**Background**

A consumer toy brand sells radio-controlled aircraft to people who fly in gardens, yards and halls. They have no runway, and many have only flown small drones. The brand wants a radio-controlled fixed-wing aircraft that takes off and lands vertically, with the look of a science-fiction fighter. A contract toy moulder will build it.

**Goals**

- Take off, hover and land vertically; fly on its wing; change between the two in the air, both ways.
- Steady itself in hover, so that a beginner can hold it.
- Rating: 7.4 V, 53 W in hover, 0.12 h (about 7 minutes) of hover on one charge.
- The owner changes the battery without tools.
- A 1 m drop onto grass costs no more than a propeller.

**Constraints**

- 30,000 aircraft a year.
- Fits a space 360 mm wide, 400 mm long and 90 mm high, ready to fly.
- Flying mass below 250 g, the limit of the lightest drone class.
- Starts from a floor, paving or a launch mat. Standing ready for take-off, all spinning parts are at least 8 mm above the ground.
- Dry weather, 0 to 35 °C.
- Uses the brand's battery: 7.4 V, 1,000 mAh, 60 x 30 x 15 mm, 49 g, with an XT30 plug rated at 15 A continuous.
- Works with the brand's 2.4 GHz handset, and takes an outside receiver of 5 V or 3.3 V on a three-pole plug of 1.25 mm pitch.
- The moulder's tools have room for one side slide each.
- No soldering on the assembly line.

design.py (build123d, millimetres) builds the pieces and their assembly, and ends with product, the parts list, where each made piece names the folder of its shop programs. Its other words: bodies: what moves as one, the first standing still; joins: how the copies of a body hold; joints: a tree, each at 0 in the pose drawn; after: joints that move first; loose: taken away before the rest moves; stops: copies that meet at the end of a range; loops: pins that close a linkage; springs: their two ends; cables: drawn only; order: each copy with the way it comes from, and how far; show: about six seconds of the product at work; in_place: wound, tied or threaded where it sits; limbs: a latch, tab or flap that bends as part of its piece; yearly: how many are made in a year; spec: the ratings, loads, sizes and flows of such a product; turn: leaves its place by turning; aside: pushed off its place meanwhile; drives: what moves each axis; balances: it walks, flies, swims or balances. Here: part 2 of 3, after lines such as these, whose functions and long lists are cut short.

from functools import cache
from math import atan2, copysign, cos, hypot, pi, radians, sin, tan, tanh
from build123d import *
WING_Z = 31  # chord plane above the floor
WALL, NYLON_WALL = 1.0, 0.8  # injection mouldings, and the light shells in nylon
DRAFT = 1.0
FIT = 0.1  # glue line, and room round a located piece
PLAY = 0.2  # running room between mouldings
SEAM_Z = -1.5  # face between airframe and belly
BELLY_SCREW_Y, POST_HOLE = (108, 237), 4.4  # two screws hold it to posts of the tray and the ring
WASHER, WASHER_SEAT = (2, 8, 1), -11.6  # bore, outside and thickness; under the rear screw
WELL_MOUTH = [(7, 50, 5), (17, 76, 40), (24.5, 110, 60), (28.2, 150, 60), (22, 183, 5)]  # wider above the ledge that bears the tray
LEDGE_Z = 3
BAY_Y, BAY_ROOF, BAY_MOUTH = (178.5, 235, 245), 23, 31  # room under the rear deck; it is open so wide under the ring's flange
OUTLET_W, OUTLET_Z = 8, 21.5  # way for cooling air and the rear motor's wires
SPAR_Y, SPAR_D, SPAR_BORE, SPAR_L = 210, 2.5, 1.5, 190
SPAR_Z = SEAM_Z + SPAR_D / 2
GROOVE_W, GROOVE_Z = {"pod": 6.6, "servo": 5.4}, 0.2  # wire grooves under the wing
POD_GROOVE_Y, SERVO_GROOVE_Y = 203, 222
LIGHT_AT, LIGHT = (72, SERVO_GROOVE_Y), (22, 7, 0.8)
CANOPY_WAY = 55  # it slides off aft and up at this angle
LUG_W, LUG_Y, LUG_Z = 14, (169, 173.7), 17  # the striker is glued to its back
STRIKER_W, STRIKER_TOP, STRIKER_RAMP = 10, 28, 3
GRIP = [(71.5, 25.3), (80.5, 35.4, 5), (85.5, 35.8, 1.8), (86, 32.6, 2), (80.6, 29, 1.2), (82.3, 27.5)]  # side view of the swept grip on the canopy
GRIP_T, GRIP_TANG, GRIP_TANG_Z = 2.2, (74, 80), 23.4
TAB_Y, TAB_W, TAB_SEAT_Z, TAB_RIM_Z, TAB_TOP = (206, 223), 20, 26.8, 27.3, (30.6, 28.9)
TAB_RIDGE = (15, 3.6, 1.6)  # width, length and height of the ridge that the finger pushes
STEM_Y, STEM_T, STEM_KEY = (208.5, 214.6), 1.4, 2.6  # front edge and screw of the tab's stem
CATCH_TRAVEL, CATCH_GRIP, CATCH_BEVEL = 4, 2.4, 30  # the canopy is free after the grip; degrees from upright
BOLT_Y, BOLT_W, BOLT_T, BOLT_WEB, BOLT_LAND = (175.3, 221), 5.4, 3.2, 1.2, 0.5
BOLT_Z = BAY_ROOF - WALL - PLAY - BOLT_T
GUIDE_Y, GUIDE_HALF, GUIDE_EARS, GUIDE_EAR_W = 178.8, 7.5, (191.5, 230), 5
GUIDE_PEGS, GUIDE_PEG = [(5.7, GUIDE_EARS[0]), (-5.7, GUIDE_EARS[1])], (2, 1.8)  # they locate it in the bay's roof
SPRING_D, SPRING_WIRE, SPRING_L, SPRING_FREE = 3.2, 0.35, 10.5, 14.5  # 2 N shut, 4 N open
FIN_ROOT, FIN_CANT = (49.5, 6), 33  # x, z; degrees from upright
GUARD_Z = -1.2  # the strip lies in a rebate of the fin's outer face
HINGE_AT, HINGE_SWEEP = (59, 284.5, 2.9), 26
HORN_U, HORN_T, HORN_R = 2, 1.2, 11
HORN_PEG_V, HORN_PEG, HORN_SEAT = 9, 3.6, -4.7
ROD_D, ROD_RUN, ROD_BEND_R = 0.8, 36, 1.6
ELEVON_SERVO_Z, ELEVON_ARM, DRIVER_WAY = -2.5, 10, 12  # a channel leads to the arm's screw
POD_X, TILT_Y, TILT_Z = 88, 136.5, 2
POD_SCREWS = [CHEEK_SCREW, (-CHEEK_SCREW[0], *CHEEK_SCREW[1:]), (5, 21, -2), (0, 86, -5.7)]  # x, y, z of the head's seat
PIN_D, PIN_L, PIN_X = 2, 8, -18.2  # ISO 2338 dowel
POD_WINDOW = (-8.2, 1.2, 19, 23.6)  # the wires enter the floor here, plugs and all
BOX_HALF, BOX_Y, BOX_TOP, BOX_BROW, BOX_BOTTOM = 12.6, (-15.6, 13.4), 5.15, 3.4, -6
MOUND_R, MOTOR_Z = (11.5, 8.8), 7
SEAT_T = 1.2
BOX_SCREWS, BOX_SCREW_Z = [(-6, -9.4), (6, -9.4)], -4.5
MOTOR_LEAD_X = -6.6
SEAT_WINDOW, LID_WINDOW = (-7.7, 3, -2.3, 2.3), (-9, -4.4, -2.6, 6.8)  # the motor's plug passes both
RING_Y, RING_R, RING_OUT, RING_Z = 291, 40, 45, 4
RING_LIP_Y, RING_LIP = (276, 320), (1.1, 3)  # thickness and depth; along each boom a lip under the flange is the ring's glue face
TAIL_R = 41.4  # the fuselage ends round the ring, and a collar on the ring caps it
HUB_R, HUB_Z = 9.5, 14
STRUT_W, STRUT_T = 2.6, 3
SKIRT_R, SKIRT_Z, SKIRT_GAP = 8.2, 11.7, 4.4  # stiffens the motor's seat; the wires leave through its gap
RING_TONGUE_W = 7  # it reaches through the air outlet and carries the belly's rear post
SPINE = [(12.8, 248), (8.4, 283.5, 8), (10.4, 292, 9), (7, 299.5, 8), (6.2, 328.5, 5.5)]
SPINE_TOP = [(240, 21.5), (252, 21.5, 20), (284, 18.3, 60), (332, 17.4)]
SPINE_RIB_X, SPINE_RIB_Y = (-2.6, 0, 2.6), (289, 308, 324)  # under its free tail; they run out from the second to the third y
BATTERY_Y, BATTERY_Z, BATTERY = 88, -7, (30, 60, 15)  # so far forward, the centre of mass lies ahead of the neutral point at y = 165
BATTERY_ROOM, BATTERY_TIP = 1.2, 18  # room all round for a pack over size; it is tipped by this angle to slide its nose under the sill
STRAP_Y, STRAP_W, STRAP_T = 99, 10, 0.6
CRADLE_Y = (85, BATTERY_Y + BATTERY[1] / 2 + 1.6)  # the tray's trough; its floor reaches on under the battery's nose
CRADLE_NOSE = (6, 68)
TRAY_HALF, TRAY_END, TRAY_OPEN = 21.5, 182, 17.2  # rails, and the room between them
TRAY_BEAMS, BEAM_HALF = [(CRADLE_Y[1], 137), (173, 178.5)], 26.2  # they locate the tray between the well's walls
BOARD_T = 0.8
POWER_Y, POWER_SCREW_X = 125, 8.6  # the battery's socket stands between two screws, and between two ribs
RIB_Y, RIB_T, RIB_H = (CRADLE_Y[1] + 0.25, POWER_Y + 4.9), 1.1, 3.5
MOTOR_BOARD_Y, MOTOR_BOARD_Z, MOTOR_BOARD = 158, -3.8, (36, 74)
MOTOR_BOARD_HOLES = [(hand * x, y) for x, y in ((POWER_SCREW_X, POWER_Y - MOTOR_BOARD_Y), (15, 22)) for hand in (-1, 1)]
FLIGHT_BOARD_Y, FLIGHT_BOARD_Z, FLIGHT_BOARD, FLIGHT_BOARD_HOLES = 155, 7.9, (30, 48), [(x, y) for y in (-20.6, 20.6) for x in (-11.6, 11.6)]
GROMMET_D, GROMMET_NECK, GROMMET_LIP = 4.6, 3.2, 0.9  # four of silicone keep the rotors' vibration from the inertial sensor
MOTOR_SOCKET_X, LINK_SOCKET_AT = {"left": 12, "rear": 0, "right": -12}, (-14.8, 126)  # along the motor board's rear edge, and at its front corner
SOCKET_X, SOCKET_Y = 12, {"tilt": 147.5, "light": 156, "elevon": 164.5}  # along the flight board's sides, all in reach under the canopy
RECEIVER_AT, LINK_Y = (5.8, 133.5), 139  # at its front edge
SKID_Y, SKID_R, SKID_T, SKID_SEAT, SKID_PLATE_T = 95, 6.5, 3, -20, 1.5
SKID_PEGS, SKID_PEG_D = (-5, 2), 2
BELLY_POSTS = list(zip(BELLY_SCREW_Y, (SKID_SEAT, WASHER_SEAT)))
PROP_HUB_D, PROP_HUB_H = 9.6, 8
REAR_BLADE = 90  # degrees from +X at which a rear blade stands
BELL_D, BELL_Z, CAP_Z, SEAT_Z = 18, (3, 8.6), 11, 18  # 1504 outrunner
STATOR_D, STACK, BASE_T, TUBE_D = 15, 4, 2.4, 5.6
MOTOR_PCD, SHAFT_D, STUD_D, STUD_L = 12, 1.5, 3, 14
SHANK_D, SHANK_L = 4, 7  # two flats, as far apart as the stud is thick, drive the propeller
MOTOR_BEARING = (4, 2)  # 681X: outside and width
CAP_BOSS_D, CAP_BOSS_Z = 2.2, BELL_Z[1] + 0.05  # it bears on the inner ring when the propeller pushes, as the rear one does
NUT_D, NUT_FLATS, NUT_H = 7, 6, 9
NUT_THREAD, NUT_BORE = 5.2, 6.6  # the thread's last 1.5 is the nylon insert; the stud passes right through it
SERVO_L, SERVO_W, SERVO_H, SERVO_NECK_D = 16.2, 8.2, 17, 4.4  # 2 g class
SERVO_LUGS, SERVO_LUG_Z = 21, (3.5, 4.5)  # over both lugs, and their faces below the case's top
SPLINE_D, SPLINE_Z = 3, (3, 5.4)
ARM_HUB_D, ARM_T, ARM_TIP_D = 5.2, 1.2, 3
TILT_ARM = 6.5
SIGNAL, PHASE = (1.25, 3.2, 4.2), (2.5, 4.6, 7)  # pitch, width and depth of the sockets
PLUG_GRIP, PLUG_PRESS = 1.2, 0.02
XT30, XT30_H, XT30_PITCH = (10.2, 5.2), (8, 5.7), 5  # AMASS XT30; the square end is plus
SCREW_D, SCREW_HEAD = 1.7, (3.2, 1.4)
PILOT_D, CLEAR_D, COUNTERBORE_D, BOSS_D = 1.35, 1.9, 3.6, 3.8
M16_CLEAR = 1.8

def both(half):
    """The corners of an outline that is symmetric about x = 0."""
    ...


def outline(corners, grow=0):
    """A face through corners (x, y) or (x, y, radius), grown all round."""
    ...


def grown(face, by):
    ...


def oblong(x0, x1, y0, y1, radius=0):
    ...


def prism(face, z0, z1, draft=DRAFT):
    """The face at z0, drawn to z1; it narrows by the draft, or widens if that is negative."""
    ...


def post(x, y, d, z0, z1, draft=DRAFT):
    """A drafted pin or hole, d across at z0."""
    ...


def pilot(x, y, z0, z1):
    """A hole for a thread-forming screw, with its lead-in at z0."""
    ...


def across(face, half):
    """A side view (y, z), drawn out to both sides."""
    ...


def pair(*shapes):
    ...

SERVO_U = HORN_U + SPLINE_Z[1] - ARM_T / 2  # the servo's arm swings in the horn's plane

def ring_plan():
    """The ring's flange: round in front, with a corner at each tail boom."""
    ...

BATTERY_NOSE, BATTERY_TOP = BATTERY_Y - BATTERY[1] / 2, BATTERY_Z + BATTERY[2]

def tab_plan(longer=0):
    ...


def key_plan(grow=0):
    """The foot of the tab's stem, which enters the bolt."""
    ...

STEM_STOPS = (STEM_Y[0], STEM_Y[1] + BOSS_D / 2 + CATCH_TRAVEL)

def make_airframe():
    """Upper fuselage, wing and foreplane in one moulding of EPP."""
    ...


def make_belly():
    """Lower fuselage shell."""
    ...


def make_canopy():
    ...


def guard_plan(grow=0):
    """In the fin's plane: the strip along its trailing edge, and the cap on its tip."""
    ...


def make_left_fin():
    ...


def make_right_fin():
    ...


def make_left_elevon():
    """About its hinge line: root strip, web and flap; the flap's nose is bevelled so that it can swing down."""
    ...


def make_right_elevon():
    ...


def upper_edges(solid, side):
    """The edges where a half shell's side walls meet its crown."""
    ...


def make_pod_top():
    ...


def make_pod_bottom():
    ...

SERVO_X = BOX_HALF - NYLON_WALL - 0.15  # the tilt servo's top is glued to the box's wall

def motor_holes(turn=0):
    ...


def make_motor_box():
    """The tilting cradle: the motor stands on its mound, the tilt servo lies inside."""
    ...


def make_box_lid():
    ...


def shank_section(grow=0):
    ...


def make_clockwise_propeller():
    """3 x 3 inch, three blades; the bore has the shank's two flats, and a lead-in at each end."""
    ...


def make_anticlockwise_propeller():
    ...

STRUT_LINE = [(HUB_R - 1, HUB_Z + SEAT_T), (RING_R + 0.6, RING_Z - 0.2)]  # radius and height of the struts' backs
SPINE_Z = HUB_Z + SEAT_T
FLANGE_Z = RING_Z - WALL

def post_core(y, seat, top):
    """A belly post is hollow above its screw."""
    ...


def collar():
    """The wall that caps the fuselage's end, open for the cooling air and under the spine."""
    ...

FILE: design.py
@cache
def make_rear_ring():
    """Guard ring with three struts and the seat under which the rear motor hangs."""
    waist, (post_y, post_seat) = RING_Z - STRUT_T, BELLY_POSTS[1]
    (r0, z0), (r1, z1) = STRUT_LINE
    with BuildPart() as ring:
        with BuildSketch(Plane.XY.offset(FLANGE_Z)):
            add([ring_plan(), oblong(-RING_TONGUE_W / 2, RING_TONGUE_W / 2, post_y - 3, RING_Y - RING_R, 2.5)])
            with Locations((0, RING_Y)):
                Circle(RING_R + 0.7, mode=Mode.SUBTRACT)
        extrude(amount=WALL)
        lip = prism(ring_plan(), FLANGE_Z, FLANGE_Z - RING_LIP[1]) - prism(grown(ring_plan(), -RING_LIP[0]), FLANGE_Z, SEAM_Z, -DRAFT)
        add(lip & prism(oblong(-RING_Y, RING_Y, *RING_LIP_Y), FLANGE_Z, SEAM_Z - 1))
        axis = Axis((0, RING_Y, 0), (0, 0, 1))
        with BuildSketch(Plane.XZ.offset(-RING_Y)):
            add(outline([(RING_R + 0.05, RING_Z, 0.4), (RING_R, waist), (RING_R + 0.05, SEAM_Z), (RING_R + WALL + 0.05, SEAM_Z), (RING_R + WALL + 0.15, RING_Z)]))
            add(outline([(2, HUB_Z), (SKIRT_R, HUB_Z), (SKIRT_R + 0.1, SKIRT_Z), (HUB_R + 0.1, SKIRT_Z), (HUB_R, HUB_Z + SEAT_T), (2, HUB_Z + SEAT_T)]))
        revolve(axis=axis)
        add(collar())
        add(prism(oblong(-SKIRT_GAP / 2, SKIRT_GAP / 2, RING_Y - HUB_R - 1, RING_Y - SKIRT_R + 1), HUB_Z, SKIRT_Z - 1, -DRAFT), mode=Mode.SUBTRACT)
        with BuildSketch(Plane.XZ.offset(-RING_Y)):
            add(outline([(r0, z0), (r0, SKIRT_Z), (HUB_R + 0.1, SKIRT_Z), (r1, z1 - STRUT_T), (r1, z1), (HUB_R, z0)]))
        cone = revolve(axis=axis, mode=Mode.PRIVATE)
        spoke = prism(oblong(-STRUT_W / 2 - 0.15, STRUT_W / 2 + 0.15, 5, RING_OUT), 0, HUB_Z + 2)
        web = prism(oblong(-WALL / 2, WALL / 2, RING_R + 0.6, RING_OUT - 0.5), FLANGE_Z, SEAM_Z + 0.5)
        for place in (Pos(0, RING_Y) * Rot(0, 0, 120 * k) for k in range(3)):
            add([cone & (place * spoke), place * web])
        add([post(x, RING_Y + y, M16_CLEAR, HUB_Z - 1, HUB_Z + 2, -DRAFT) for x, y in motor_holes(30)], mode=Mode.SUBTRACT)
        # the belly's rear post, ribbed to the ring
        add([post(0, post_y, BOSS_D, post_seat, FLANGE_Z, -0.5), prism(oblong(-WALL / 2, WALL / 2, post_y, RING_Y - RING_R - 0.4), FLANGE_Z, SEAM_Z + 0.5)])
        add([pilot(0, post_y, post_seat, post_seat + 6), post_core(post_y, post_seat, RING_Z + 1)], mode=Mode.SUBTRACT)
    return ring.part


def spine_body(wall=0):
    view = outline([*SPINE_TOP, (SPINE_TOP[-1][0], 5), (SPINE_TOP[0][0], 5)], -wall)
    plan = outline(both([(SPINE[0][0], SPINE[0][1] - 3 * wall), *SPINE[1:]]), -wall)
    solid = (prism(plan, SPINE_Z, 23) & across(view, 20)).solid()
    sides = [edge for edge in upper_edges(solid, 1) if edge.center().Y > SPINE[0][1] + 0.5]
    return solid.fillet(1.7 - wall, sides)


@cache
def make_spine():
    """Cover over the rear motor's seat and wires; its tongue lies under the deck, and two of the motor's screws hold it."""
    with BuildPart() as spine:
        add(spine_body())
        add(spine_body(NYLON_WALL), mode=Mode.SUBTRACT)
        add(post(0, RING_Y, 2 * TAIL_R - 0.2, 10, 30, -0.6), mode=Mode.INTERSECT)
        add(prism(oblong(-OUTLET_W / 2 + FIT, OUTLET_W / 2 - FIT, BAY_Y[-1] + 1, RING_Y - RING_R, 0.5), OUTLET_Z - NYLON_WALL, OUTLET_Z))
        front, knee, rear = SPINE_RIB_Y
        rib = across(outline([(front, SPINE_Z), (knee, SPINE_Z), (rear, SPINE_Z + 1.8), (rear, 22), (front, 22)]), 5) & spine_body(NYLON_WALL / 2)
        add([rib & prism(oblong(x - NYLON_WALL / 2, x + NYLON_WALL / 2, front, rear), SPINE_Z, 22, -DRAFT) for x in SPINE_RIB_X])
        for x, y in motor_holes(30)[:2]:
            add(post(x, RING_Y + y, COUNTERBORE_D + 1.6, SPINE_Z + 2.5, SPINE_Z))
            add([post(x, RING_Y + y, COUNTERBORE_D, SPINE_Z + WALL, 22, -DRAFT), post(x, RING_Y + y, M16_CLEAR, SPINE_Z - 1, 22, -DRAFT)], mode=Mode.SUBTRACT)
    return spine.part


@cache
def make_left_fin_guard():
    """Strip and cap that guard the fin's trailing edge and tip."""
    strip, cap = guard_plan()
    with BuildPart() as guard:
        add(prism(strip, GUARD_Z, GUARD_Z - SEAT_T))
        add([prism(cap, GUARD_Z, z) for z in (GUARD_Z - SEAT_T, -GUARD_Z + 0.8)])
        fillet(guard.faces().sort_by(Axis.Z)[-1].edges(), 0.8)
    return guard.part


def make_right_fin_guard():
    with BuildPart() as guard:
        add(make_left_fin_guard())
        mirror(about=Plane.YZ, mode=Mode.REPLACE)
    return guard.part


def skid_plate():
    return oblong(-3.5, 3.5, SKID_Y - SKID_R - 2, BELLY_SCREW_Y[0] + 3, 3)


@cache
def make_nose_skid():
    centre = -WING_Z + SKID_R
    with BuildPart() as skid:
        add(prism(skid_plate(), SKID_SEAT, SKID_SEAT - SKID_PLATE_T))
        add(post(0, BELLY_SCREW_Y[0], CLEAR_D, SKID_SEAT, SKID_SEAT - 2, -DRAFT), mode=Mode.SUBTRACT)
        with BuildSketch(Plane.YZ):
            add(outline([(SKID_Y - SKID_R - 0.6, SKID_SEAT - 1), (SKID_Y - SKID_R + 0.4, -WING_Z, SKID_R - 0.5), (SKID_Y + SKID_R - 0.4, -WING_Z, SKID_R - 0.5), (SKID_Y + SKID_R + 0.6, SKID_SEAT - 1)]))
        add(extrude(amount=SKID_T, both=True, mode=Mode.PRIVATE) & prism(oblong(-SKID_T / 2, SKID_T / 2, SKID_Y - 10, SKID_Y + 10), SKID_SEAT, centre - SKID_R - 1, 2))
        add([post(0, SKID_Y + y, SKID_PEG_D, SKID_SEAT, SKID_SEAT + 3) for y in SKID_PEGS])
    return skid.part


@cache
def make_canopy_grip():
    with BuildPart() as grip:
        for hand in (1, -1):
            add(Plane.YZ * prism(outline(GRIP), 0, hand * GRIP_T / 2))
        foot = lambda edge: edge.center().Z < GRIP[-1][1] - 0.5
        fillet([edge for face in grip.faces().filter_by(Plane.YZ) for edge in face.edges() if not foot(edge)], 0.6)
        for hand in (1, -1):
            add(Plane.YZ * prism(outline([(GRIP_TANG[0], GRIP_TANG_Z), (GRIP_TANG[1], GRIP_TANG_Z), (GRIP_TANG[1], GRIP[-1][1]), (GRIP_TANG[0], GRIP[0][1] + 1)]), 0, hand * GRIP_T / 2))
    return grip.part


@cache
def make_catch_tab():
    """It is keyed and screwed to the bolt, and rides clear of the foam."""
    view = lambda wall: outline([(TAB_Y[0], TAB_TOP[0] - wall), (TAB_Y[1], TAB_TOP[1] - wall), (TAB_Y[1], 15), (TAB_Y[0], 15)])
    (wide, long, high), front, foot = TAB_RIDGE, TAB_Y[0] + 0.2, BOLT_Z + BOLT_T
    ridge = outline([(front, TAB_TOP[0] - 0.9), (front + 0.2, TAB_TOP[0] + high, 0.4), (front + 1.5, TAB_TOP[0] + high, 0.6), (front + long, TAB_TOP[0] - 0.9)])
    with BuildPart() as tab:
        add(prism(tab_plan(), TAB_RIM_Z, 33) & across(view(0), 15))
        fillet(tab.faces().sort_by(Axis.Z)[-1].edges(), 0.9)
        add(across(ridge, wide) & prism(oblong(-wide / 2, wide / 2, *TAB_Y), TAB_TOP[0] - 1, 33, 20))
        add(prism(grown(tab_plan(), -SEAT_T), TAB_SEAT_Z, 33) & across(view(WALL), 15), mode=Mode.SUBTRACT)
        stem = post(0, STEM_Y[1], BOSS_D, foot, 33, -0.5).fuse(prism(oblong(-STEM_T / 2, STEM_T / 2, *STEM_Y), foot, 33, -0.5))
        add([stem & across(view(WALL / 2), 15), prism(key_plan(), foot, foot - BOLT_WEB, 5)])
        add(pilot(0, STEM_Y[1], foot, foot + 5.8), mode=Mode.SUBTRACT)
    return tab.part


def bolt_core():
    return prism(oblong(-SCREW_HEAD[0] / 2 - 0.15, SCREW_HEAD[0] / 2 + 0.15, BOLT_Y[0] + 4, BOLT_Y[1] - BOLT_WEB, 0.8), BOLT_Z + BOLT_T - BOLT_WEB, BOLT_Z - 1, -DRAFT)


@cache
def make_catch_bolt():
    """Its nose is bevelled like the striker, so that the canopy, hooked in at the front and swung down, snaps shut."""
    (nose, tail), top, half = BOLT_Y, BOLT_Z + BOLT_T, BOLT_W / 2
    with BuildPart() as bolt:
        add(prism(outline(both([(half, nose), (half, tail - 0.6), (half - 0.6, tail)])), BOLT_Z, top, 0.5))
        bevel = outline([(nose - 1, BOLT_Z + BOLT_LAND), (nose, BOLT_Z + BOLT_LAND), (nose + BOLT_T * tan(radians(CATCH_BEVEL)), top + BOLT_LAND), (nose - 1, top + BOLT_LAND)])
        add([across(bevel, BOLT_W), bolt_core()], mode=Mode.SUBTRACT)
        add([prism(key_plan(FIT / 2), BOLT_Z, top + 1, -0.5), post(0, STEM_Y[1], CLEAR_D, BOLT_Z + 1, top + 1, -0.5)], mode=Mode.SUBTRACT)
    return bolt.part


@cache
def make_catch_striker():
    """A plate on the back of the canopy's lug; its lip lies under the bolt's nose."""
    front, lip, edge = LUG_Y[1], BOLT_Z - FIT, BOLT_Y[0] + CATCH_GRIP
    foot = lip - BOLT_LAND - STRIKER_RAMP
    view = outline([(front, foot), (edge - STRIKER_RAMP * tan(radians(CATCH_BEVEL)), foot), (edge, lip - BOLT_LAND), (edge, lip, 0.2),
                    (front + WALL, lip, 0.3), (front + WALL, STRIKER_TOP - 0.4), (front + WALL - 0.4, STRIKER_TOP), (front, STRIKER_TOP)])
    with BuildPart() as striker:
        add(across(view, STRIKER_W))
        add(Plane.XZ.offset(-front) * prism(oblong(-STRIKER_W / 2, STRIKER_W / 2, foot - 1, STRIKER_TOP + 1), 0, -5), mode=Mode.INTERSECT)
    return striker.part


SPRING_Y, GUIDE_FLOOR = BOLT_Y[1], BOLT_Z - FIT
GUIDE_BRIDGES = [(GUIDE_Y + 4.2, GUIDE_Y + 9), (STEM_STOPS[0] - 4, STEM_STOPS[0]), (STEM_STOPS[1], STEM_STOPS[1] + 4)]


def guide_channel(wall=0):
    """Open at the front, and narrower round the spring."""
    half, narrow, back = BOLT_W / 2 + PLAY, SPRING_D / 2 + PLAY, SPRING_Y + CATCH_TRAVEL + 0.5
    plan = outline(both([(half, GUIDE_Y - 2), (half, back), (narrow, back + 2), (narrow, SPRING_Y + SPRING_L)]), wall)
    return prism(plan, GUIDE_FLOOR - wall, BAY_ROOF, -0.5)


def guide_windows():
    """Under each bridge the floor is open."""
    return [prism(oblong(-BOLT_W / 2 - PLAY - 0.05, BOLT_W / 2 + PLAY + 0.05, front - PLAY, rear + PLAY), BAY_ROOF - WALL, GUIDE_FLOOR - 2, -0.5) for front, rear in GUIDE_BRIDGES]


def guide_nose():
    """What lies ahead of the guide's nose, which slopes the way the striker leaves."""
    run = (BAY_ROOF - GUIDE_FLOOR) / tan(radians(CANOPY_WAY))
    return across(outline([(GUIDE_Y - 5, 10), (GUIDE_Y, 10), (GUIDE_Y, GUIDE_FLOOR), (GUIDE_Y + run, BAY_ROOF), (GUIDE_Y - 5, BAY_ROOF)]), GUIDE_HALF)


@cache
def make_catch_guide():
    """Pegged to the bay's roof and glued by its ears while empty; its bridges keep the bolt in and are the stops of the tab's stem."""
    with BuildPart() as guide:
        add(guide_channel(WALL + FIT))
        add([prism(oblong(-GUIDE_HALF, GUIDE_HALF, y - GUIDE_EAR_W / 2, y + GUIDE_EAR_W / 2, 2), BAY_ROOF, BAY_ROOF - WALL) for y in GUIDE_EARS])
        add([post(x, y, GUIDE_PEG[0], BAY_ROOF, BAY_ROOF + GUIDE_PEG[1], 5) for x, y in GUIDE_PEGS])
        add(guide_channel(), mode=Mode.SUBTRACT)
        add([prism(oblong(-BOLT_W / 2 - 0.6, BOLT_W / 2 + 0.6, *bridge), BAY_ROOF - WALL, BAY_ROOF, 0) for bridge in GUIDE_BRIDGES])
        add(guide_windows(), mode=Mode.SUBTRACT)
        add(post(0, STEM_Y[1], BOSS_D, GUIDE_FLOOR + FIT, GUIDE_FLOOR - 2, -DRAFT), mode=Mode.SUBTRACT)  # for the tab's screw
        add(guide_nose(), mode=Mode.SUBTRACT)
    return guide.part


def make_catch_spring():
    with BuildPart() as spring:
        with BuildSketch():
            Circle(SPRING_D / 2)
            Circle(SPRING_D / 2 - SPRING_WIRE, mode=Mode.SUBTRACT)
        extrude(amount=SPRING_L)
    return spring.part


@cache
def make_horn():
    """About the hinge line: a blade with its eye under the hinge, a foot, and a peg through the elevon."""
    foot, peg = HORN_SEAT - 0.9, (HORN_PEG_V - HORN_PEG / 2, HORN_PEG_V + HORN_PEG / 2)
    web = outline([(peg[0], 0.5, 1), (peg[1], 0.5, 1), (peg[1], foot), (-1.2, -HORN_R - 3.4, 2), (-3.4, -HORN_R + 0.6, 2), (4, foot), (peg[0], foot)])
    with BuildPart() as horn:
        for hand in (1, -1):
            add(Plane.YZ * prism(web, 0, hand * HORN_T / 2))
            add(Plane.YZ * prism(oblong(3.4, HORN_PEG_V + 4.8, foot, HORN_SEAT), 0, hand * 2.8, 0.5))
        with BuildSketch(Plane.YZ):
            with Locations((0, -HORN_R)):
                Circle(ROD_D / 2 + FIT)
        extrude(amount=2, both=True, mode=Mode.SUBTRACT)
    return horn.part


ROD_RISE = HINGE_AT[2] - HORN_R - (ELEVON_SERVO_Z - ELEVON_ARM)
ROD_L = hypot(ROD_RUN, ROD_RISE)
ROD_SET, ROD_TAIL, ROD_KINK = ROD_BEND_R + 0.8, 3.6, 3  # Z-bends at both ends; the kink is squeezed to trim the elevon
ROD_CORNERS = [(-ROD_TAIL, ROD_SET), (0, ROD_SET), (0, -ROD_SET), (ROD_L / 2 - ROD_KINK, -ROD_SET), (ROD_L / 2, -ROD_SET + ROD_KINK),
               (ROD_L / 2 + ROD_KINK, -ROD_SET), (ROD_L, -ROD_SET), (ROD_L, ROD_SET), (ROD_L + ROD_TAIL, ROD_SET)]


def make_pushrod():
    with BuildPart() as rod:
        with BuildLine():
            FilletPolyline(*ROD_CORNERS, radius=ROD_BEND_R)
        with BuildSketch(Plane((*ROD_CORNERS[0], 0), z_dir=(1, 0, 0))):
            Circle(ROD_D / 2)
        sweep()
    return rod.part


def cradle(wall=0):
    """The room for the battery, open to the front, or with a wall the trough round it."""
    half = BATTERY[0] / 2 + BATTERY_ROOM + wall
    return prism(oblong(-half, half, CRADLE_Y[0] if wall else BATTERY_NOSE, CRADLE_Y[1] + wall), BATTERY_Z - wall, LEDGE_Z + WALL, -DRAFT)


@cache
def make_tray():
    """Hidden frame that lies on the well's ledge: the battery hangs in its trough, the flight board stands above it, motor board and belly hang below."""
    deck, floor, half = LEDGE_Z + WALL, BATTERY_Z - WALL, BATTERY[0] / 2
    (_, front), (rear, notch), (post_y, post_seat) = *TRAY_BEAMS, BELLY_POSTS[0]
    slot, strap = XT30[1] / 2 + 0.8, STRAP_W / 2 + 0.7
    with BuildPart() as tray:
        with BuildSketch(Plane.XY.offset(LEDGE_Z)):
            add([oblong(-TRAY_HALF, TRAY_HALF, CRADLE_Y[0], TRAY_END), *[oblong(-BEAM_HALF, BEAM_HALF, *beam) for beam in TRAY_BEAMS]])
            add(outline(both(WELL_MOUTH), -FIT), mode=Mode.INTERSECT)
            add([oblong(-TRAY_OPEN, TRAY_OPEN, front, rear, 2), oblong(-8.5, 8.5, front - 4.5, rear, 2), oblong(-12.5, 12.5, notch, TRAY_END + 3, 2)], mode=Mode.SUBTRACT)
            # windows for the battery's socket, and for the link's cores, which rise straight from their contacts
            add([oblong(-XT30[0] / 2 - 0.8, XT30[0] / 2 + 0.8, POWER_Y - slot, POWER_Y + slot, 1), oblong(-TRAY_OPEN, -POWER_SCREW_X - 2.7, POWER_Y - slot, RIB_Y[1] - FIT, 1)], mode=Mode.SUBTRACT)
        extrude(amount=WALL)
        add(cradle(WALL))
        add(cradle(), mode=Mode.SUBTRACT)
        add(prism(outline(both([(*CRADLE_NOSE, 3), (half - 3, CRADLE_Y[0] + 1)])), BATTERY_Z, floor))
        # slots that keep the strap, and lightening windows
        add(pair(prism(oblong(half + FIT, TRAY_OPEN + 0.2, STRAP_Y - strap, STRAP_Y + strap), deck + 1, floor - 1, -0.5)), mode=Mode.SUBTRACT)
        windows = [oblong(2.5, half - 2.5, CRADLE_Y[0] + 4, post_y - 3, 2), oblong(4, half - 2, post_y + 3, CRADLE_Y[1] - 2, 2)]
        add([prism(face, BATTERY_Z, floor, -DRAFT) for face in (*pair(*windows), oblong(-4, 4, CRADLE_NOSE[1] + 4, CRADLE_Y[0], 2))], mode=Mode.SUBTRACT)
        # two ribs carry the push on the battery's plug to the ledge
        add([prism(oblong(-TRAY_HALF - 1.5, TRAY_HALF + 1.5, y, y + RIB_T), deck, deck + RIB_H) for y in RIB_Y])
        for x, y in FLIGHT_BOARD_HOLES:
            add(post(x, FLIGHT_BOARD_Y + y, BOSS_D, FLIGHT_BOARD_Z - GROMMET_LIP, deck, -DRAFT))
            add(pilot(x, FLIGHT_BOARD_Y + y, FLIGHT_BOARD_Z - GROMMET_LIP, LEDGE_Z - 1), mode=Mode.SUBTRACT)
        for x, y in MOTOR_BOARD_HOLES:
            add(post(x, MOTOR_BOARD_Y + y, BOSS_D, LEDGE_Z, MOTOR_BOARD_Z + BOARD_T))
            add(pilot(x, MOTOR_BOARD_Y + y, MOTOR_BOARD_Z + BOARD_T, LEDGE_Z), mode=Mode.SUBTRACT)
        add(post(0, post_y, BOSS_D, post_seat, floor, -0.5))
        add([pilot(0, post_y, post_seat, post_seat + 6), post_core(post_y, post_seat, BATTERY_Z + 1)], mode=Mode.SUBTRACT)
    return tray.part


# ---------------------------------------------------------------- circuit boards

BOARD_R, BOARD_HOLE = 2, 2.2


def bare_board(size, holes, d):
    with BuildPart() as board:
        with BuildSketch():
            RectangleRounded(*size, BOARD_R)
            with Locations(*holes):
                Circle(d / 2, mode=Mode.SUBTRACT)
        extrude(amount=BOARD_T)
    return board.part


def make_flight_board():
    return bare_board(FLIGHT_BOARD, FLIGHT_BOARD_HOLES, GROMMET_NECK)


def make_motor_board():
    return bare_board(MOTOR_BOARD, MOTOR_BOARD_HOLES, BOARD_HOLE)


def make_light_board():
    with BuildPart() as board:
        with BuildSketch():
            RectangleRounded(*LIGHT[:2], 1)
        extrude(amount=LIGHT[2])
    return board.part

# ---------------------------------------------------------------- bought units

def make_motor_base():
    """Three tapped arms and the tube that carries bearings and stator."""
    outside, width = MOTOR_BEARING
    with BuildPart() as base:
        with BuildSketch():
            Circle(4.4)
            with PolarLocations(MOTOR_PCD / 4, 3):
                SlotCenterToCenter(MOTOR_PCD / 2, 3.8)
            with PolarLocations(MOTOR_PCD / 2, 3):
                Circle(0.8, mode=Mode.SUBTRACT)
        extrude(amount=BASE_T)
        Cylinder(TUBE_D / 2, BELL_Z[1], align=(Align.CENTER, Align.CENTER, Align.MIN))
        Cylinder(outside / 2 - 0.4, 30, mode=Mode.SUBTRACT)
        with Locations((0, 0, 1), (0, 0, BELL_Z[1])):
            Cylinder(outside / 2, 2 * width, mode=Mode.SUBTRACT)
    return base.part


def make_motor_bearing():
    outside, width = MOTOR_BEARING
    with BuildPart() as bearing:
        with BuildSketch():
            Circle(outside / 2)
            Circle(SHAFT_D / 2 + 0.02, mode=Mode.SUBTRACT)
        extrude(amount=width)
    return bearing.part


def make_motor_stator():
    """Nine teeth, each with its coil."""
    with BuildPart() as stator:
        with BuildSketch(Plane.XY.offset((sum(BELL_Z) - STACK) / 2)):
            Circle(STATOR_D / 2)
            Circle(STATOR_D / 2 - 0.6, mode=Mode.SUBTRACT)
            with PolarLocations(STATOR_D / 2, 9):
                Rectangle(2, 1, mode=Mode.SUBTRACT)
            with PolarLocations(STATOR_D / 3, 9, 20):
                Rectangle(4.4, 1.4)
            Circle(TUBE_D / 2 + 0.9)
            Circle(TUBE_D / 2, mode=Mode.SUBTRACT)
        extrude(amount=STACK)
        with BuildPart(mode=Mode.PRIVATE) as coil:
            Box(2.9, 2.7, STACK + 2.2)
            fillet(coil.edges().filter_by(Axis.X), 1)
        with Locations((0, 0, sum(BELL_Z) / 2)), PolarLocations(5.35, 9, 20):
            add(coil.part)
    return stator.part


def make_motor_bell():
    """Steel ring with twelve magnets."""
    with BuildPart() as bell:
        with BuildSketch(Plane.XY.offset(BELL_Z[0])):
            Circle(BELL_D / 2)
            Circle(BELL_D / 2 - 0.5, mode=Mode.SUBTRACT)
        extrude(amount=BELL_Z[1] - BELL_Z[0])
        with Locations((0, 0, sum(BELL_Z) / 2)), PolarLocations(STATOR_D / 2 + 0.65, 12):
            Box(0.9, 3.2, STACK + 1)
    return bell.part


def make_motor_cap():
    """The bell's spoked top."""
    with BuildPart() as cap:
        with BuildSketch(Plane.XZ):
            Polygon((BELL_D / 2, BELL_Z[1]), (BELL_D / 2, CAP_Z - 1.4), (BELL_D / 2 - 2, CAP_Z - 0.2), (3, CAP_Z + 0.6), (SHAFT_D / 2, CAP_Z + 0.6), (SHAFT_D / 2, CAP_BOSS_Z),
                    (CAP_BOSS_D / 2, CAP_BOSS_Z), (CAP_BOSS_D / 2, CAP_Z - 1.6), (BELL_D / 2 - 2, CAP_Z - 1.6), (BELL_D / 2 - 1, BELL_Z[1]), align=None)
        revolve(axis=Axis.Z)
        with BuildSketch(Plane.XY.offset(BELL_Z[1])):
            with PolarLocations(5.7, 6):
                Trapezoid(4.6, 3.4, 66, rotation=90)
            fillet(vertices(), 0.7)
        extrude(amount=4, mode=Mode.SUBTRACT)
    return cap.part


def make_motor_shaft():
    """Shaft with its clip, the propeller's seat, its shank with two flats and an M3 stud."""
    tip = SEAT_Z + STUD_L
    with BuildPart() as shaft:
        with BuildSketch(Plane.XZ):
            Polygon((0, 0.2), (1.5, 0.2), (1.5, 0.9), (SHAFT_D / 2, 0.9), (SHAFT_D / 2, CAP_Z + 0.6), (2.7, CAP_Z + 0.6), (2.7, SEAT_Z - 1.6), (3.5, SEAT_Z - 1), (3.5, SEAT_Z),
                    (STUD_D / 2, SEAT_Z), (STUD_D / 2, tip - 0.3), (STUD_D / 2 - 0.3, tip), (0, tip), align=None)
        revolve(axis=Axis.Z)
        add(prism(shank_section(), SEAT_Z, SEAT_Z + SHANK_L, 0))
    return shaft.part


def make_spinner_nut():
    with BuildPart() as nut:
        with BuildSketch(Plane.XZ):
            with BuildLine():
                Polyline((0, NUT_H), (0, NUT_BORE), (STUD_D / 2, NUT_BORE), (STUD_D / 2, 0), (NUT_D / 2, 0), (NUT_D / 2, 2.5))
                Spline((NUT_D / 2, 2.5), (NUT_D / 2 - 1, NUT_H - 1.9), (0, NUT_H), tangents=[(0, 1), (-1, 0)])
            make_face()
        revolve(axis=Axis.Z)
        with BuildSketch():
            RegularPolygon(NUT_FLATS / 2, 6, major_radius=False)
        extrude(amount=NUT_H, mode=Mode.INTERSECT)
    return nut.part


def make_servo_case():
    """The output's axis is z; the case hangs below z = 0, its long end at +x."""
    with BuildPart() as case:
        with BuildSketch():
            with Locations(((SERVO_L - SERVO_W) / 2, 0)):
                RectangleRounded(SERVO_L, SERVO_W, 0.8)
        extrude(amount=-SERVO_H)
        with BuildSketch(Plane.XY.offset(-SERVO_LUG_Z[1])):
            with Locations(((SERVO_L - SERVO_W) / 2, 0)):
                RectangleRounded(SERVO_LUGS, SERVO_W, 1.5)
                with GridLocations(SERVO_LUGS - 2.4, 0, 2, 1):
                    Circle(0.7, mode=Mode.SUBTRACT)
        extrude(amount=SERVO_LUG_Z[1] - SERVO_LUG_Z[0])
        Cylinder(SERVO_NECK_D / 2, SPLINE_Z[0] - 0.3, align=(Align.CENTER, Align.CENTER, Align.MIN))
        Cylinder(SPLINE_D / 2 + 0.03, 6, mode=Mode.SUBTRACT)
    return case.part


def make_servo_output():
    """Splined shaft with the arm's screw."""
    with BuildPart() as output:
        with BuildSketch(Plane.XY.offset(-2.9)):
            Circle(SPLINE_D / 2)
        extrude(amount=SPLINE_Z[1] + 2.9)
        with BuildSketch(Plane.XY.offset(SPLINE_Z[1])):
            Circle(SPLINE_D / 2 + 0.3)
        extrude(amount=0.8, taper=15)
    return output.part


def servo_arm(reach):
    with BuildPart() as arm:
        with BuildSketch(Plane.XY.offset(SPLINE_Z[1])):
            Circle(ARM_HUB_D / 2)
        extrude(amount=SPLINE_Z[0] - SPLINE_Z[1])
        with BuildSketch(Plane.XY.offset(SPLINE_Z[1])):
            with Locations((reach / 2, 0)):
                SlotCenterToCenter(reach, ARM_TIP_D)
            with Locations((reach, 0)):
                Circle(ROD_D / 2 + FIT, mode=Mode.SUBTRACT)
        extrude(amount=-ARM_T)
        Cylinder(SPLINE_D / 2, 20, mode=Mode.SUBTRACT)
    return arm.part


def make_tilt_servo_arm():
    return servo_arm(TILT_ARM)


def make_elevon_servo_arm():
    return servo_arm(ELEVON_ARM)


def plug_section(pins, family):
    """A keyed section: two corners are cut off."""
    pitch, width, _ = family
    x, y = (pins - 1) * pitch / 2 + pitch / 2 + 0.3, width / 2 - 0.5
    return outline(both([(x, -y), (x, y - 0.6), (x - 0.6, y)]))


def make_socket(pins, family):
    pitch, width, depth = family
    with BuildPart() as socket:
        Box(pins * pitch + 1.8, width, depth, align=(Align.CENTER, Align.CENTER, Align.MIN))
        add(prism(plug_section(pins, family), 1, depth, 0), mode=Mode.SUBTRACT)
    return socket.part


def make_plug(pins, family):
    pitch, width, depth = family
    with BuildPart() as plug:
        add(prism(grown(plug_section(pins, family), PLUG_PRESS), 1, depth, 0))
        with Locations((0, 0, depth)):
            Box(pins * pitch + 1.4, width - 0.6, PLUG_GRIP, align=(Align.CENTER, Align.CENTER, Align.MIN))
    return plug.part


def xt30_section(grow=0):
    """The square end, at +x, is plus; the round end is minus."""
    x, y = XT30[0] / 2, XT30[1] / 2
    return outline([(-x, -y, 2), (x, -y), (x, y), (-x, y, 2)], grow)


def make_power_socket():
    with BuildPart() as socket:
        add(prism(xt30_section(), 0, XT30_H[0], 0))
        add(prism(xt30_section(-0.7), 2.5, XT30_H[0], 0), mode=Mode.SUBTRACT)
    return socket.part


def make_power_plug():
    with BuildPart() as plug:
        add(prism(xt30_section(PLUG_PRESS - 0.7), 2.5, XT30_H[0], 0))
        add(prism(xt30_section(), XT30_H[0], sum(XT30_H), 0))
    return plug.part


def make_battery():
    with BuildPart() as battery:
        Box(*BATTERY, align=(Align.CENTER, Align.CENTER, Align.MIN))
        fillet(battery.edges(), 1.5)
    return battery.part


BALANCE_PLUG = (9.8, 7.5, 4)  # JST XH, three poles


def make_balance_plug():
    with BuildPart() as plug:
        Box(*BALANCE_PLUG, align=(Align.CENTER, Align.CENTER, Align.MIN))
        with Locations(*[(x, BALANCE_PLUG[1] / 2, BALANCE_PLUG[2] / 2) for x in (-2.5, 0, 2.5)]):
            Box(1.2, 6, 1.2, mode=Mode.SUBTRACT)
    return plug.part


def make_strap():
    """Round the battery and through the tray's slots."""
    inside = oblong(-BATTERY[0] / 2 - FIT, BATTERY[0] / 2 + FIT, -WALL, BATTERY[2], 0.2)
    with BuildPart() as strap:
        with BuildSketch(Plane.XZ):
            add(grown(inside, STRAP_T))
            add(inside, mode=Mode.SUBTRACT)
        extrude(amount=STRAP_W / 2, both=True)
    return strap.part


def make_spar():
    with BuildPart() as spar:
        Cylinder(SPAR_D / 2, SPAR_L)
        Cylinder(SPAR_BORE / 2, SPAR_L, mode=Mode.SUBTRACT)
    return spar.part


def make_pivot_pin():
    with BuildPart() as pin:
        Cylinder(PIN_D / 2, PIN_L, align=(Align.CENTER, Align.CENTER, Align.MIN))
        chamfer(pin.edges().filter_by(GeomType.CIRCLE), 0.2)
    return pin.part


def make_grommet():
    """Its groove takes the board, which lies on z = 0."""
    with BuildPart() as grommet:
        with BuildSketch(Plane.XZ):
            add(oblong(CLEAR_D / 2, GROMMET_D / 2, -GROMMET_LIP, BOARD_T + GROMMET_LIP, 0.2))
            add(oblong(GROMMET_NECK / 2, GROMMET_D, 0, BOARD_T), mode=Mode.SUBTRACT)
        revolve(axis=Axis.Z)
    return grommet.part


def make_belly_washer():
    bore, outside, thick = WASHER
    with BuildPart() as washer:
        with BuildSketch():
            Circle(outside / 2)
            Circle(bore / 2, mode=Mode.SUBTRACT)
        extrude(amount=thick)
    return washer.part


def make_screw(d, length, head, pointed=False):
    """Pan head with a cross recess; the shank points to -z."""
    across_, high = head
    with BuildPart() as screw:
        with BuildSketch(Plane.XZ):
            tip = [(0.15, -length), (d / 2, -length + 0.8 * d)] if pointed else [(d / 2 - 0.2, -length), (d / 2, -length + 0.2)]
            add(outline([(0, -length), *tip, (d / 2, 0), (across_ / 2, 0), (across_ / 2, high, 0.6), (0, high)]))
        revolve(axis=Axis.Z)
        with Locations((0, 0, high)):
            Box(d, 0.35, high, mode=Mode.SUBTRACT)
            Box(0.35, d, high, mode=Mode.SUBTRACT)
    return screw.part


# ---------------------------------------------------------------- places in the aircraft

SIDES = {"left": 1, "right": -1}
AIR = Pos(0, 0, WING_Z)
FLIP = Rot(180, 0, 0)
PODS = [AIR * Pos(hand * POD_X, TILT_Y, TILT_Z) for hand in SIDES.values()]
MOTORS = [*[pod * Pos(0, 0, MOTOR_Z) for pod in PODS], AIR * Pos(0, RING_Y, HUB_Z) * Rot(0, 0, 30) * FLIP]
ROTORS = [*MOTORS[:2], AIR * Pos(0, RING_Y, HUB_Z) * Rot(0, 0, REAR_BLADE) * FLIP]
HINGES = [AIR * Pos(hand * HINGE_AT[0], *HINGE_AT[1:]) * Rot(0, 0, -hand * HINGE_SWEEP) for hand in SIDES.values()]
FINS = [AIR * Pos(hand * FIN_ROOT[0], 0, FIN_ROOT[1]) * Rot(0, hand * (FIN_CANT - 90), 0) for hand in SIDES.values()]
TILT_SERVOS = [pod * Plane((SERVO_X, 0, 0), x_dir=(0, 1, 0), z_dir=(1, 0, 0)).location for pod in PODS]
SERVO_DROP = ELEVON_SERVO_Z - HINGE_AT[2]
ELEVON_SERVOS = [hinge * Plane((hand * SERVO_U, -ROD_RUN, SERVO_DROP), x_dir=(0, -1, 0), z_dir=(-hand, 0, 0)).location for hinge, hand in zip(HINGES, SIDES.values())]
RODS = [hinge * Plane((hand * HORN_U, -ROD_RUN, SERVO_DROP - ELEVON_ARM), x_dir=(0, ROD_RUN, ROD_RISE), z_dir=(0, hand * ROD_RISE, -hand * ROD_RUN)).location
        for hinge, hand in zip(HINGES, SIDES.values())]
MOTOR_BOARD_TOP, FLIGHT_BOARD_TOP = MOTOR_BOARD_Z + BOARD_T, FLIGHT_BOARD_Z + BOARD_T
MOTOR_BOARD_REAR = MOTOR_BOARD_Y + MOTOR_BOARD[1] / 2


def side_sockets(*names):
    return [AIR * Pos(hand * SOCKET_X, SOCKET_Y[name], FLIGHT_BOARD_TOP) * Rot(0, 0, 90 * hand) for name in names for hand in SIDES.values()]


PHASE_Z = MOTOR_BOARD_TOP + PHASE[1] / 2
PHASE_SOCKETS = [AIR * Pos(MOTOR_SOCKET_X[name], MOTOR_BOARD_REAR - PHASE[2], PHASE_Z) * Rot(-90, 0, 0) for name in ("left", "right", "rear")]  # lying, with their mouths at the rear edge
LINK_SOCKETS = [AIR * Pos(0, LINK_Y, FLIGHT_BOARD_TOP), AIR * Pos(*LINK_SOCKET_AT, MOTOR_BOARD_TOP) * Rot(0, 0, -90)]
POWER_SOCKET = AIR * Pos(0, POWER_Y, MOTOR_BOARD_TOP)
BALANCE_AT = (0, BATTERY_Y - 3, BATTERY_TOP)
CATCH_Z = BOLT_Z + BOLT_T / 2

if __name__ == "__main__":
    pod_top, pod_bottom, motor_box, box_lid, horn, pushrod = make_pod_top(), make_pod_bottom(), make_motor_box(), make_box_lid(), make_horn(), make_pushrod()
    base, bearing, stator, bell, cap, shaft = make_motor_base(), make_motor_bearing(), make_motor_stator(), make_motor_bell(), make_motor_cap(), make_motor_shaft()
    case, output, tilt_arm, elevon_arm = make_servo_case(), make_servo_output(), make_tilt_servo_arm(), make_elevon_servo_arm()
    anticlockwise, nut, light_board, pin, grommet = make_anticlockwise_propeller(), make_spinner_nut(), make_light_board(), make_pivot_pin(), make_grommet()
    sockets = {pins: make_socket(pins, SIGNAL) for pins in (3, 4, 6)}
    plugs = {pins: make_plug(pins, SIGNAL) for pins in (3, 4, 6)}
    phase_socket, phase_plug = make_socket(3, PHASE), make_plug(3, PHASE)
    screw = make_screw(SCREW_D, 6, SCREW_HEAD, pointed=True)
    motor_screw, spine_screw = make_screw(1.6, 3, (3.2, 1.3)), make_screw(1.6, 4, (3.2, 1.3))
    assembly = Compound(children=[
        AIR * make_airframe(),  # Airframe-1
        AIR * make_belly(),  # Belly-1
        AIR * make_canopy(),  # Canopy-1
        AIR * make_canopy_grip(),  # Canopy grip-1
        FINS[0] * make_left_fin(),  # Left fin-1
        FINS[1] * make_right_fin(),  # Right fin-1
        FINS[0] * make_left_fin_guard(),  # Left fin guard-1
        FINS[1] * make_right_fin_guard(),  # Right fin guard-1
        AIR * make_nose_skid(),  # Nose skid-1
        AIR * Pos(0, BELLY_SCREW_Y[1], WASHER_SEAT) * FLIP * make_belly_washer(),  # Belly washer-1
        *[AIR * Pos(0, y, seat - thick) * FLIP * screw for (y, seat), thick in zip(BELLY_POSTS, (SKID_PLATE_T, WASHER[2]))],  # Belly screw
        AIR * Pos(0, SPAR_Y, SPAR_Z) * Rot(0, 90, 0) * make_spar(),  # Spar-1
        AIR * make_rear_ring(),  # Rear ring-1
        AIR * make_spine(),  # Spine-1
        AIR * make_catch_tab(),  # Catch tab-1
        AIR * make_catch_bolt(),  # Catch bolt-1
        AIR * make_catch_guide(),  # Catch guide-1
        AIR * make_catch_striker(),  # Catch striker-1
        AIR * Pos(0, STEM_Y[1], BOLT_Z + BOLT_T - BOLT_WEB) * FLIP * screw,  # Tab screw-1
        AIR * Pos(0, SPRING_Y, CATCH_Z) * Rot(-90, 0, 0) * make_catch_spring(),  # Catch spring-1
        *[pod * pod_top for pod in PODS],  # Pod top
        *[pod * pod_bottom for pod in PODS],  # Pod bottom
        *[pod * Pos(*at) * FLIP * screw for pod in PODS for at in POD_SCREWS],  # Pod screw
        *[pod * Pos(PIN_X, 0, 0) * Rot(0, 90, 0) * pin for pod in PODS],  # Pivot pin
        *[pod * motor_box for pod in PODS],  # Motor box
        *[pod * box_lid for pod in PODS],  # Box lid
        *[pod * Pos(x, y, BOX_SCREW_Z) * FLIP * screw for pod in PODS for x, y in BOX_SCREWS],  # Lid screw
        *[place * case for place in TILT_SERVOS],  # Tilt servo case
        *[place * output for place in TILT_SERVOS],  # Tilt servo output
        *[place * Rot(0, 0, 180) * tilt_arm for place in TILT_SERVOS],  # Tilt servo arm
        *[place * base for place in MOTORS],  # Motor base
        *[place * Pos(0, 0, z) * bearing for place in MOTORS for z in (1, BELL_Z[1] - MOTOR_BEARING[1])],  # Motor bearing
        *[place * stator for place in MOTORS],  # Motor stator
        *[place * bell for place in ROTORS],  # Motor bell
        *[place * cap for place in ROTORS],  # Motor cap
        *[place * shaft for place in ROTORS],  # Motor shaft
        *[place * Pos(x, y, -SEAT_T) * FLIP * motor_screw for place in MOTORS[:2] for x, y in motor_holes()],  # Motor screw
        AIR * Pos(0, RING_Y - MOTOR_PCD / 2, SPINE_Z) * motor_screw,  # Motor screw-7
        *[AIR * Pos(x, RING_Y + y, SPINE_Z + WALL) * spine_screw for x, y in motor_holes(30)[:2]],  # Spine screw
        MOTORS[0] * Pos(0, 0, SEAT_Z) * make_clockwise_propeller(),  # Clockwise propeller-1
        MOTORS[1] * Pos(0, 0, SEAT_Z) * anticlockwise,  # Anticlockwise propeller-1
        AIR * Pos(0, RING_Y, HUB_Z - SEAT_Z - PROP_HUB_H) * Rot(0, 0, REAR_BLADE - 180) * anticlockwise,  # Anticlockwise propeller-2
        *[place * Pos(0, 0, SEAT_Z + PROP_HUB_H) * nut for place in ROTORS],  # Spinner nut
        HINGES[0] * make_left_elevon(),  # Left elevon-1
        HINGES[1] * make_right_elevon(),  # Right elevon-1
        *[hinge * Pos(hand * HORN_U, 0, 0) * horn for hinge, hand in zip(HINGES, SIDES.values())],  # Horn
        *[place * pushrod for place in RODS],  # Pushrod
        *[place * case for place in ELEVON_SERVOS],  # Elevon servo case
        *[place * output for place in ELEVON_SERVOS],  # Elevon servo output
        *[place * Rot(0, 0, -90 * hand) * elevon_arm for place, hand in zip(ELEVON_SERVOS, SIDES.values())],  # Elevon servo arm
        *[AIR * Pos(hand * LIGHT_AT[0], LIGHT_AT[1], GROOVE_Z + LIGHT[2]) * Rot(0, 0, 90 + 90 * hand) * FLIP * light_board for hand in SIDES.values()],  # Light board
        AIR * make_tray(),  # Tray-1
        AIR * Pos(0, FLIGHT_BOARD_Y, FLIGHT_BOARD_Z) * make_flight_board(),  # Flight board-1
        AIR * Pos(0, MOTOR_BOARD_Y, MOTOR_BOARD_Z) * make_motor_board(),  # Motor board-1
        *[AIR * Pos(x, FLIGHT_BOARD_Y + y, FLIGHT_BOARD_Z) * grommet for x, y in FLIGHT_BOARD_HOLES],  # Board grommet
        *[AIR * Pos(x, FLIGHT_BOARD_Y + y, FLIGHT_BOARD_TOP + GROMMET_LIP) * screw for x, y in FLIGHT_BOARD_HOLES],  # Board screw
        *[AIR * Pos(x, MOTOR_BOARD_Y + y, MOTOR_BOARD_Z) * FLIP * screw for x, y in MOTOR_BOARD_HOLES],  # Board screw
        *[place * sockets[3] for place in side_sockets("tilt", "elevon")],  # Servo socket
        *[AIR * Pos(hand * RECEIVER_AT[0], RECEIVER_AT[1], FLIGHT_BOARD_TOP) * sockets[3] for hand in SIDES.values()],  # Receiver socket
        *[place * plugs[3] for place in side_sockets("tilt", "elevon")],  # Servo plug
        *[place * sockets[4] for place in side_sockets("light")],  # Light socket
        *[place * plugs[4] for place in side_sockets("light")],  # Light plug
        *[place * sockets[6] for place in LINK_SOCKETS],  # Link socket
        *[place * plugs[6] for place in LINK_SOCKETS],  # Link plug
        *[place * phase_socket for place in PHASE_SOCKETS],  # Motor socket
        *[place * phase_plug for place in PHASE_SOCKETS],  # Motor plug
        POWER_SOCKET * make_power_socket(),  # Power socket-1
        POWER_SOCKET * make_power_plug(),  # Power plug-1
        AIR * Pos(0, BATTERY_Y, BATTERY_Z) * make_battery(),  # Battery-1
        AIR * Pos(*BALANCE_AT) * Rot(0, 0, 180) * make_balance_plug(),  # Balance plug-1
        AIR * Pos(0, STRAP_Y, BATTERY_Z) * make_strap(),  # Battery strap-1
    ])


# ---------------------------------------------------------------- wiring

PHASE_WIRE, POWER_WIRE = 1.3, 2.3  # 24 and 18 AWG, finely stranded, in silicone
CORE, LINK_CORE = 0.6, 0.8  # cores of 30 AWG and 26 AWG ribbon
SERVO_CORES, LIGHT_CORES = ["brown", "red", "orange"], ["black", "white", "blue", "red"]  # from pin 1: ground, 5 V, pulse; 5 V and the three cathodes


def spot(place, *point):
    return tuple((place * Pos(*point)).position)


def way(place, *direction):
    return tuple(Vector(spot(place, *direction)) - place.position)


def corners_of(runs):
    return [(owner, Vector(spot(place, *point))) for owner, place, points in runs for point in points]


def wire(d, finish, corners):
    """A wire through corners (body, point); each is rounded to a little over three diameters."""
    legs = [(b - a).normalized() for (_, a), (_, b) in zip(corners, corners[1:])]
    through = [(*corners[0], legs[0])]
    for (owner, corner), before, after in zip(corners[1:-1], legs, legs[1:]):
        lead = 3.1 * d * tan(radians(before.get_angle(after)) / 2)
        through += [(owner, corner - before * lead, before), (owner, corner + after * lead, after)] if lead > 0.05 else [(owner, corner, after)]
    through.append((*corners[-1], legs[-1]))
    return {"d": d, "finish": finish, "through": [[owner, [round(v, 2) for v in at], [round(v, 3) for v in heading]] for owner, at, heading in through]}


def cable(d, finish, *runs):
    """A single wire along runs of (body, place, corners)."""
    return wire(d, finish, corners_of(runs))


def ribbon(colours, side, *runs, core=CORE, pitch=CORE + 0.02):
    """Cores side by side along the runs; 'side' points across them at the start, and is carried round each bend."""
    corners = corners_of(runs)
    legs = [(b - a).normalized() for (_, a), (_, b) in zip(corners, corners[1:])]
    side = Vector(side)
    mitres = [side]
    for before, after in zip(legs, legs[1:]):
        mitres.append(side - before * side.dot(after) / (1 + before.dot(after)))
        side = mitres[-1] - after * mitres[-1].dot(after)
    offsets = [pitch * (k - (len(colours) - 1) / 2) for k in range(len(colours))]
    return [wire(core, f"{colour} plastic", [(owner, at + mitre * offset) for (owner, at), mitre in zip(corners, [*mitres, side])]) for colour, offset in zip(colours, offsets)]


def hung(near, far):
    """One wire of two stretches, with a free loop between them."""
    return {**near, "through": near["through"] + far["through"]}


GROOVE_WIRE_Z = (GROOVE_Z + SEAM_Z) / 2
PLUG_H = SIGNAL[2] + PLUG_GRIP
PLUG_TOP, PLUG_REAR = FLIGHT_BOARD_TOP + PLUG_H, MOTOR_BOARD_REAR + PLUG_GRIP
PHASE_COLOURS, PHASE_PITCH = ("red", "black", "white"), PHASE_WIRE + 0.05
LOOP_Y, LOOP_Z = 14.5, -13  # the wires hang in a loop of 35 from the motor box to the pod; it only bends as the box tilts
IN_WINDOW = [(-2.6, -1.2), (-3.95, -1.2), (-5.3, -1.2), (-7, 1)]  # x and height in the pod of the three phases and the servo's lead
LANES = [-2.45, -1.1, 0.25, 2.1]  # their places across the groove
TWIST = [(1, 234, 13), (-1, 221, 8)]  # side, y and height at which the rear motor's outer wires pass over and under the middle one
BESIDE_BOARD = {"elevon": 18.5, "light": 19.5, "tilt": 20.5}  # x at which each lead runs forward over the tray


def through_pod(side, k):
    """From the bottom of the loop up through the pod's floor, along the pod, and inboard under the wing."""
    hand, (x, z), window = SIDES[side], IN_WINDOW[k], sum(POD_WINDOW[2:]) / 2
    pod, lane, low = PODS[hand < 0], LANES[k], GROOVE_WIRE_Z - TILT_Z
    return [("airframe", pod, [(x, LOOP_Y, LOOP_Z), (x, window, LOOP_Z), (x, window, z), (x, 30, z), (hand * (lane - 1), 47, z), (hand * (lane - 1), 57, low)]),
            ("airframe", AIR, [(hand * (POD_X + lane - 1), POD_GROOVE_Y + lane, GROOVE_WIRE_Z)])]


def up_to_socket(hand, y, name):
    x, over, top, socket = hand * BESIDE_BOARD[name], LEDGE_Z + 3.5, PLUG_TOP + 3, SOCKET_Y[name]
    return "airframe", AIR, [(x, y, GROOVE_WIRE_Z), (x, y, over), (x, socket, over), (x, socket, top), (hand * SOCKET_X, socket, top), (hand * SOCKET_X, socket, PLUG_TOP)]


def wing_cables(side):
    hand = SIDES[side]
    pod, hinge, box = PODS[hand < 0], HINGES[hand < 0], f"{side} cradle"
    cables = []
    for k, colour in enumerate(PHASE_COLOURS):
        y, pin = PHASE_PITCH * (k - 1), MOTOR_SOCKET_X[side] - hand * PHASE[0] * (k - 1)
        cables.append(hung(cable(PHASE_WIRE, f"{colour} rubber", (box, pod, [(MOTOR_LEAD_X, y, MOTOR_Z + BELL_Z[0] + 0.2), (MOTOR_LEAD_X, y, BOX_BOTTOM)])),
                           cable(PHASE_WIRE, f"{colour} rubber", *through_pod(side, k), ("airframe", AIR, [(pin, POD_GROOVE_Y + LANES[k], PHASE_Z), (pin, PLUG_REAR, PHASE_Z)]))))
    x, y = IN_WINDOW[3][0] - 0.6, LID_WINDOW[3] - 2
    cables += map(hung, ribbon(SERVO_CORES, (0, 1, 0), (box, pod, [(SERVO_X - SERVO_H, y, 0), (x, y, 0), (x, y, BOX_BOTTOM)])),
                  ribbon(SERVO_CORES, (1, 0, 0), *through_pod(side, 3), up_to_socket(hand, POD_GROOVE_Y + LANES[3], "tilt")))
    u, v, z = hand * (SERVO_U + SERVO_H - 3), -ROD_RUN - SERVO_L + SERVO_W / 2, GROOVE_WIRE_Z - HINGE_AT[2]
    lane = SERVO_GROOVE_Y + 1.5
    run = (spot(hinge, u, v, z)[1] - lane) / cos(radians(HINGE_SWEEP))
    cables += ribbon(SERVO_CORES, way(hinge, -1, 0, 0), ("airframe", hinge, [(u, v, z), (u, v - run, z)]), up_to_socket(hand, lane, "elevon"))
    lane, lead = SERVO_GROOVE_Y - 1.1, LIGHT_AT[0] - LIGHT[0] / 2 + 2
    return cables + ribbon(LIGHT_CORES, (0, hand, 0), ("airframe", AIR, [(hand * lead, SERVO_GROOVE_Y, GROOVE_Z - CORE / 2), (hand * (lead - 6), lane, GROOVE_WIRE_Z)]), up_to_socket(hand, lane, "light"))


def body_cables():
    cables, base_z = [], HUB_Z - BASE_T / 2
    # the rear motor's wires run under the spine and over the spar; it hangs upside down and turns as the left one does, so they take a half twist into the same pins
    for k, colour in enumerate(PHASE_COLOURS):
        x, pin = PHASE_PITCH * (k - 1), MOTOR_SOCKET_X["rear"] - PHASE[0] * (k - 1)
        twist = [(x, BAY_Y[-1], 17.3), *[(hand * x, y, z + 1.2 * x) for hand, y, z in TWIST], (-x, SPAR_Y, 4)]
        cables.append(cable(PHASE_WIRE, f"{colour} rubber", ("airframe", AIR, [
            (x, RING_Y - MOTOR_PCD / 2 - 1.7, base_z), (x, RING_Y - 14, base_z), (x, RING_Y - 24, 17.3), *twist, (pin, PLUG_REAR + 4, PHASE_Z), (pin, PLUG_REAR, PHASE_Z)])))
    top = PLUG_TOP + 5
    cables += ribbon(["red", "black", *["grey"] * 4], (0, -1, 0), ("airframe", AIR, [
        (*LINK_SOCKET_AT, MOTOR_BOARD_TOP + PLUG_H), (*LINK_SOCKET_AT, top), (0, LINK_Y, top), (0, LINK_Y, PLUG_TOP)]), core=LINK_CORE, pitch=SIGNAL[0])
    fold, arch = POWER_Y - 14.5, BATTERY_TOP + 10.5  # the pack's leads are folded back on its top
    for hand, colour in ((1, "red"), (-1, "black")):
        x = hand * XT30_PITCH / 2
        cables.append(cable(POWER_WIRE, f"{colour} rubber", ("airframe", AIR, [(x, fold, BATTERY_TOP), (x, fold, arch), (x, POWER_Y, arch), (x, POWER_Y, MOTOR_BOARD_TOP + sum(XT30_H))])))
    z = BALANCE_AT[2] + BALANCE_PLUG[2] / 2
    cables += ribbon(["black", "white", "red"], (1, 0, 0), ("airframe", AIR, [(0, fold, BATTERY_TOP), (0, fold, z), (0, BALANCE_AT[1] + BALANCE_PLUG[1] / 2, z)]))
    rear = FLIGHT_BOARD_Y + FLIGHT_BOARD[1] / 2 - 2
    cables.append(cable(CORE, "white plastic", ("airframe", AIR, [(-6, rear, FLIGHT_BOARD_TOP), (-6, rear, 12), (-11, rear + 12, BAY_ROOF - 0.4), (-11, rear + 24, BAY_ROOF - 0.4)])))  # aerial
    return cables


# ---------------------------------------------------------------- product

def made(folder, material, finish, **more):
    return {"folder": folder, "material": material, "finish": finish, **more}


def bought(name, material, finish, grams, **more):
    return {"bought": name, "material": material, "finish": finish, "grams": grams, **more}


def copies(name, *numbers):
    return [f"{name}-{k}" for k in numbers]


def thread(male, d, pitch, start, end):
    return {"male": male, "d": d, "pitch": pitch, "from": list(start), "to": list(end)}


def put(names, direction, travel=40):
    return {"put": names, "from": list(direction), "travel": travel}


MOTOR = "brushless outrunner motor 1504, 4200 KV, 0.2 ohm, 7.4 V, 35 W and 5.5 A continuous, 12 A peak, M3 shaft with flats"
TILT_SERVO = "digital servo 2 g, metal gears, 5 V, 0.05 N m"
ELEVON_SERVO = "digital servo 2 g, plastic gears, 5 V, 0.03 N m"
PACK = "lithium polymer pack 2S, 7.4 V, 1000 mAh, 20 C, with protection and thermistor"
# A front rotor lifts 0.77 N in hover and makes 0.85 N for the download on its pod: 4.4 A, 23 W. At its 6.5 A limit it makes 1.3 N, down to 6.5 V.
FRONT_DRIVE = {"rated": 0.0115, "peak": 0.014, "speed": 130000}
REAR_DRIVE = {"rated": 0.008, "peak": 0.008, "speed": 100000}  # 0.23 N in hover, and 0.75 N at its 4 A limit
UP, DOWN = (0, 0, 1), (0, 0, -1)
CANOPY_OFF = [0, cos(radians(CANOPY_WAY)), sin(radians(CANOPY_WAY))]
WHITE, RED, GREY, PALE, SILVER = "#f4f4f2 plastic", "#d8201f plastic", "#a9a9a9 plastic", "#d9d9d9 plastic", "#b9babe plastic"


def stator_parts(k):
    return [f"Motor base-{k}", f"Motor stator-{k}", *copies("Motor bearing", 2 * k - 1, 2 * k)]


def rotor_parts(k):
    return [f"Motor bell-{k}", f"Motor cap-{k}", f"Motor shaft-{k}"]


def servo_parts(kind, k):
    return [f"{kind} servo {part}-{k}" for part in ("case", "output", "arm")]


CATCH = ["Catch bolt-1", "Catch tab-1", "Tab screw-1"]
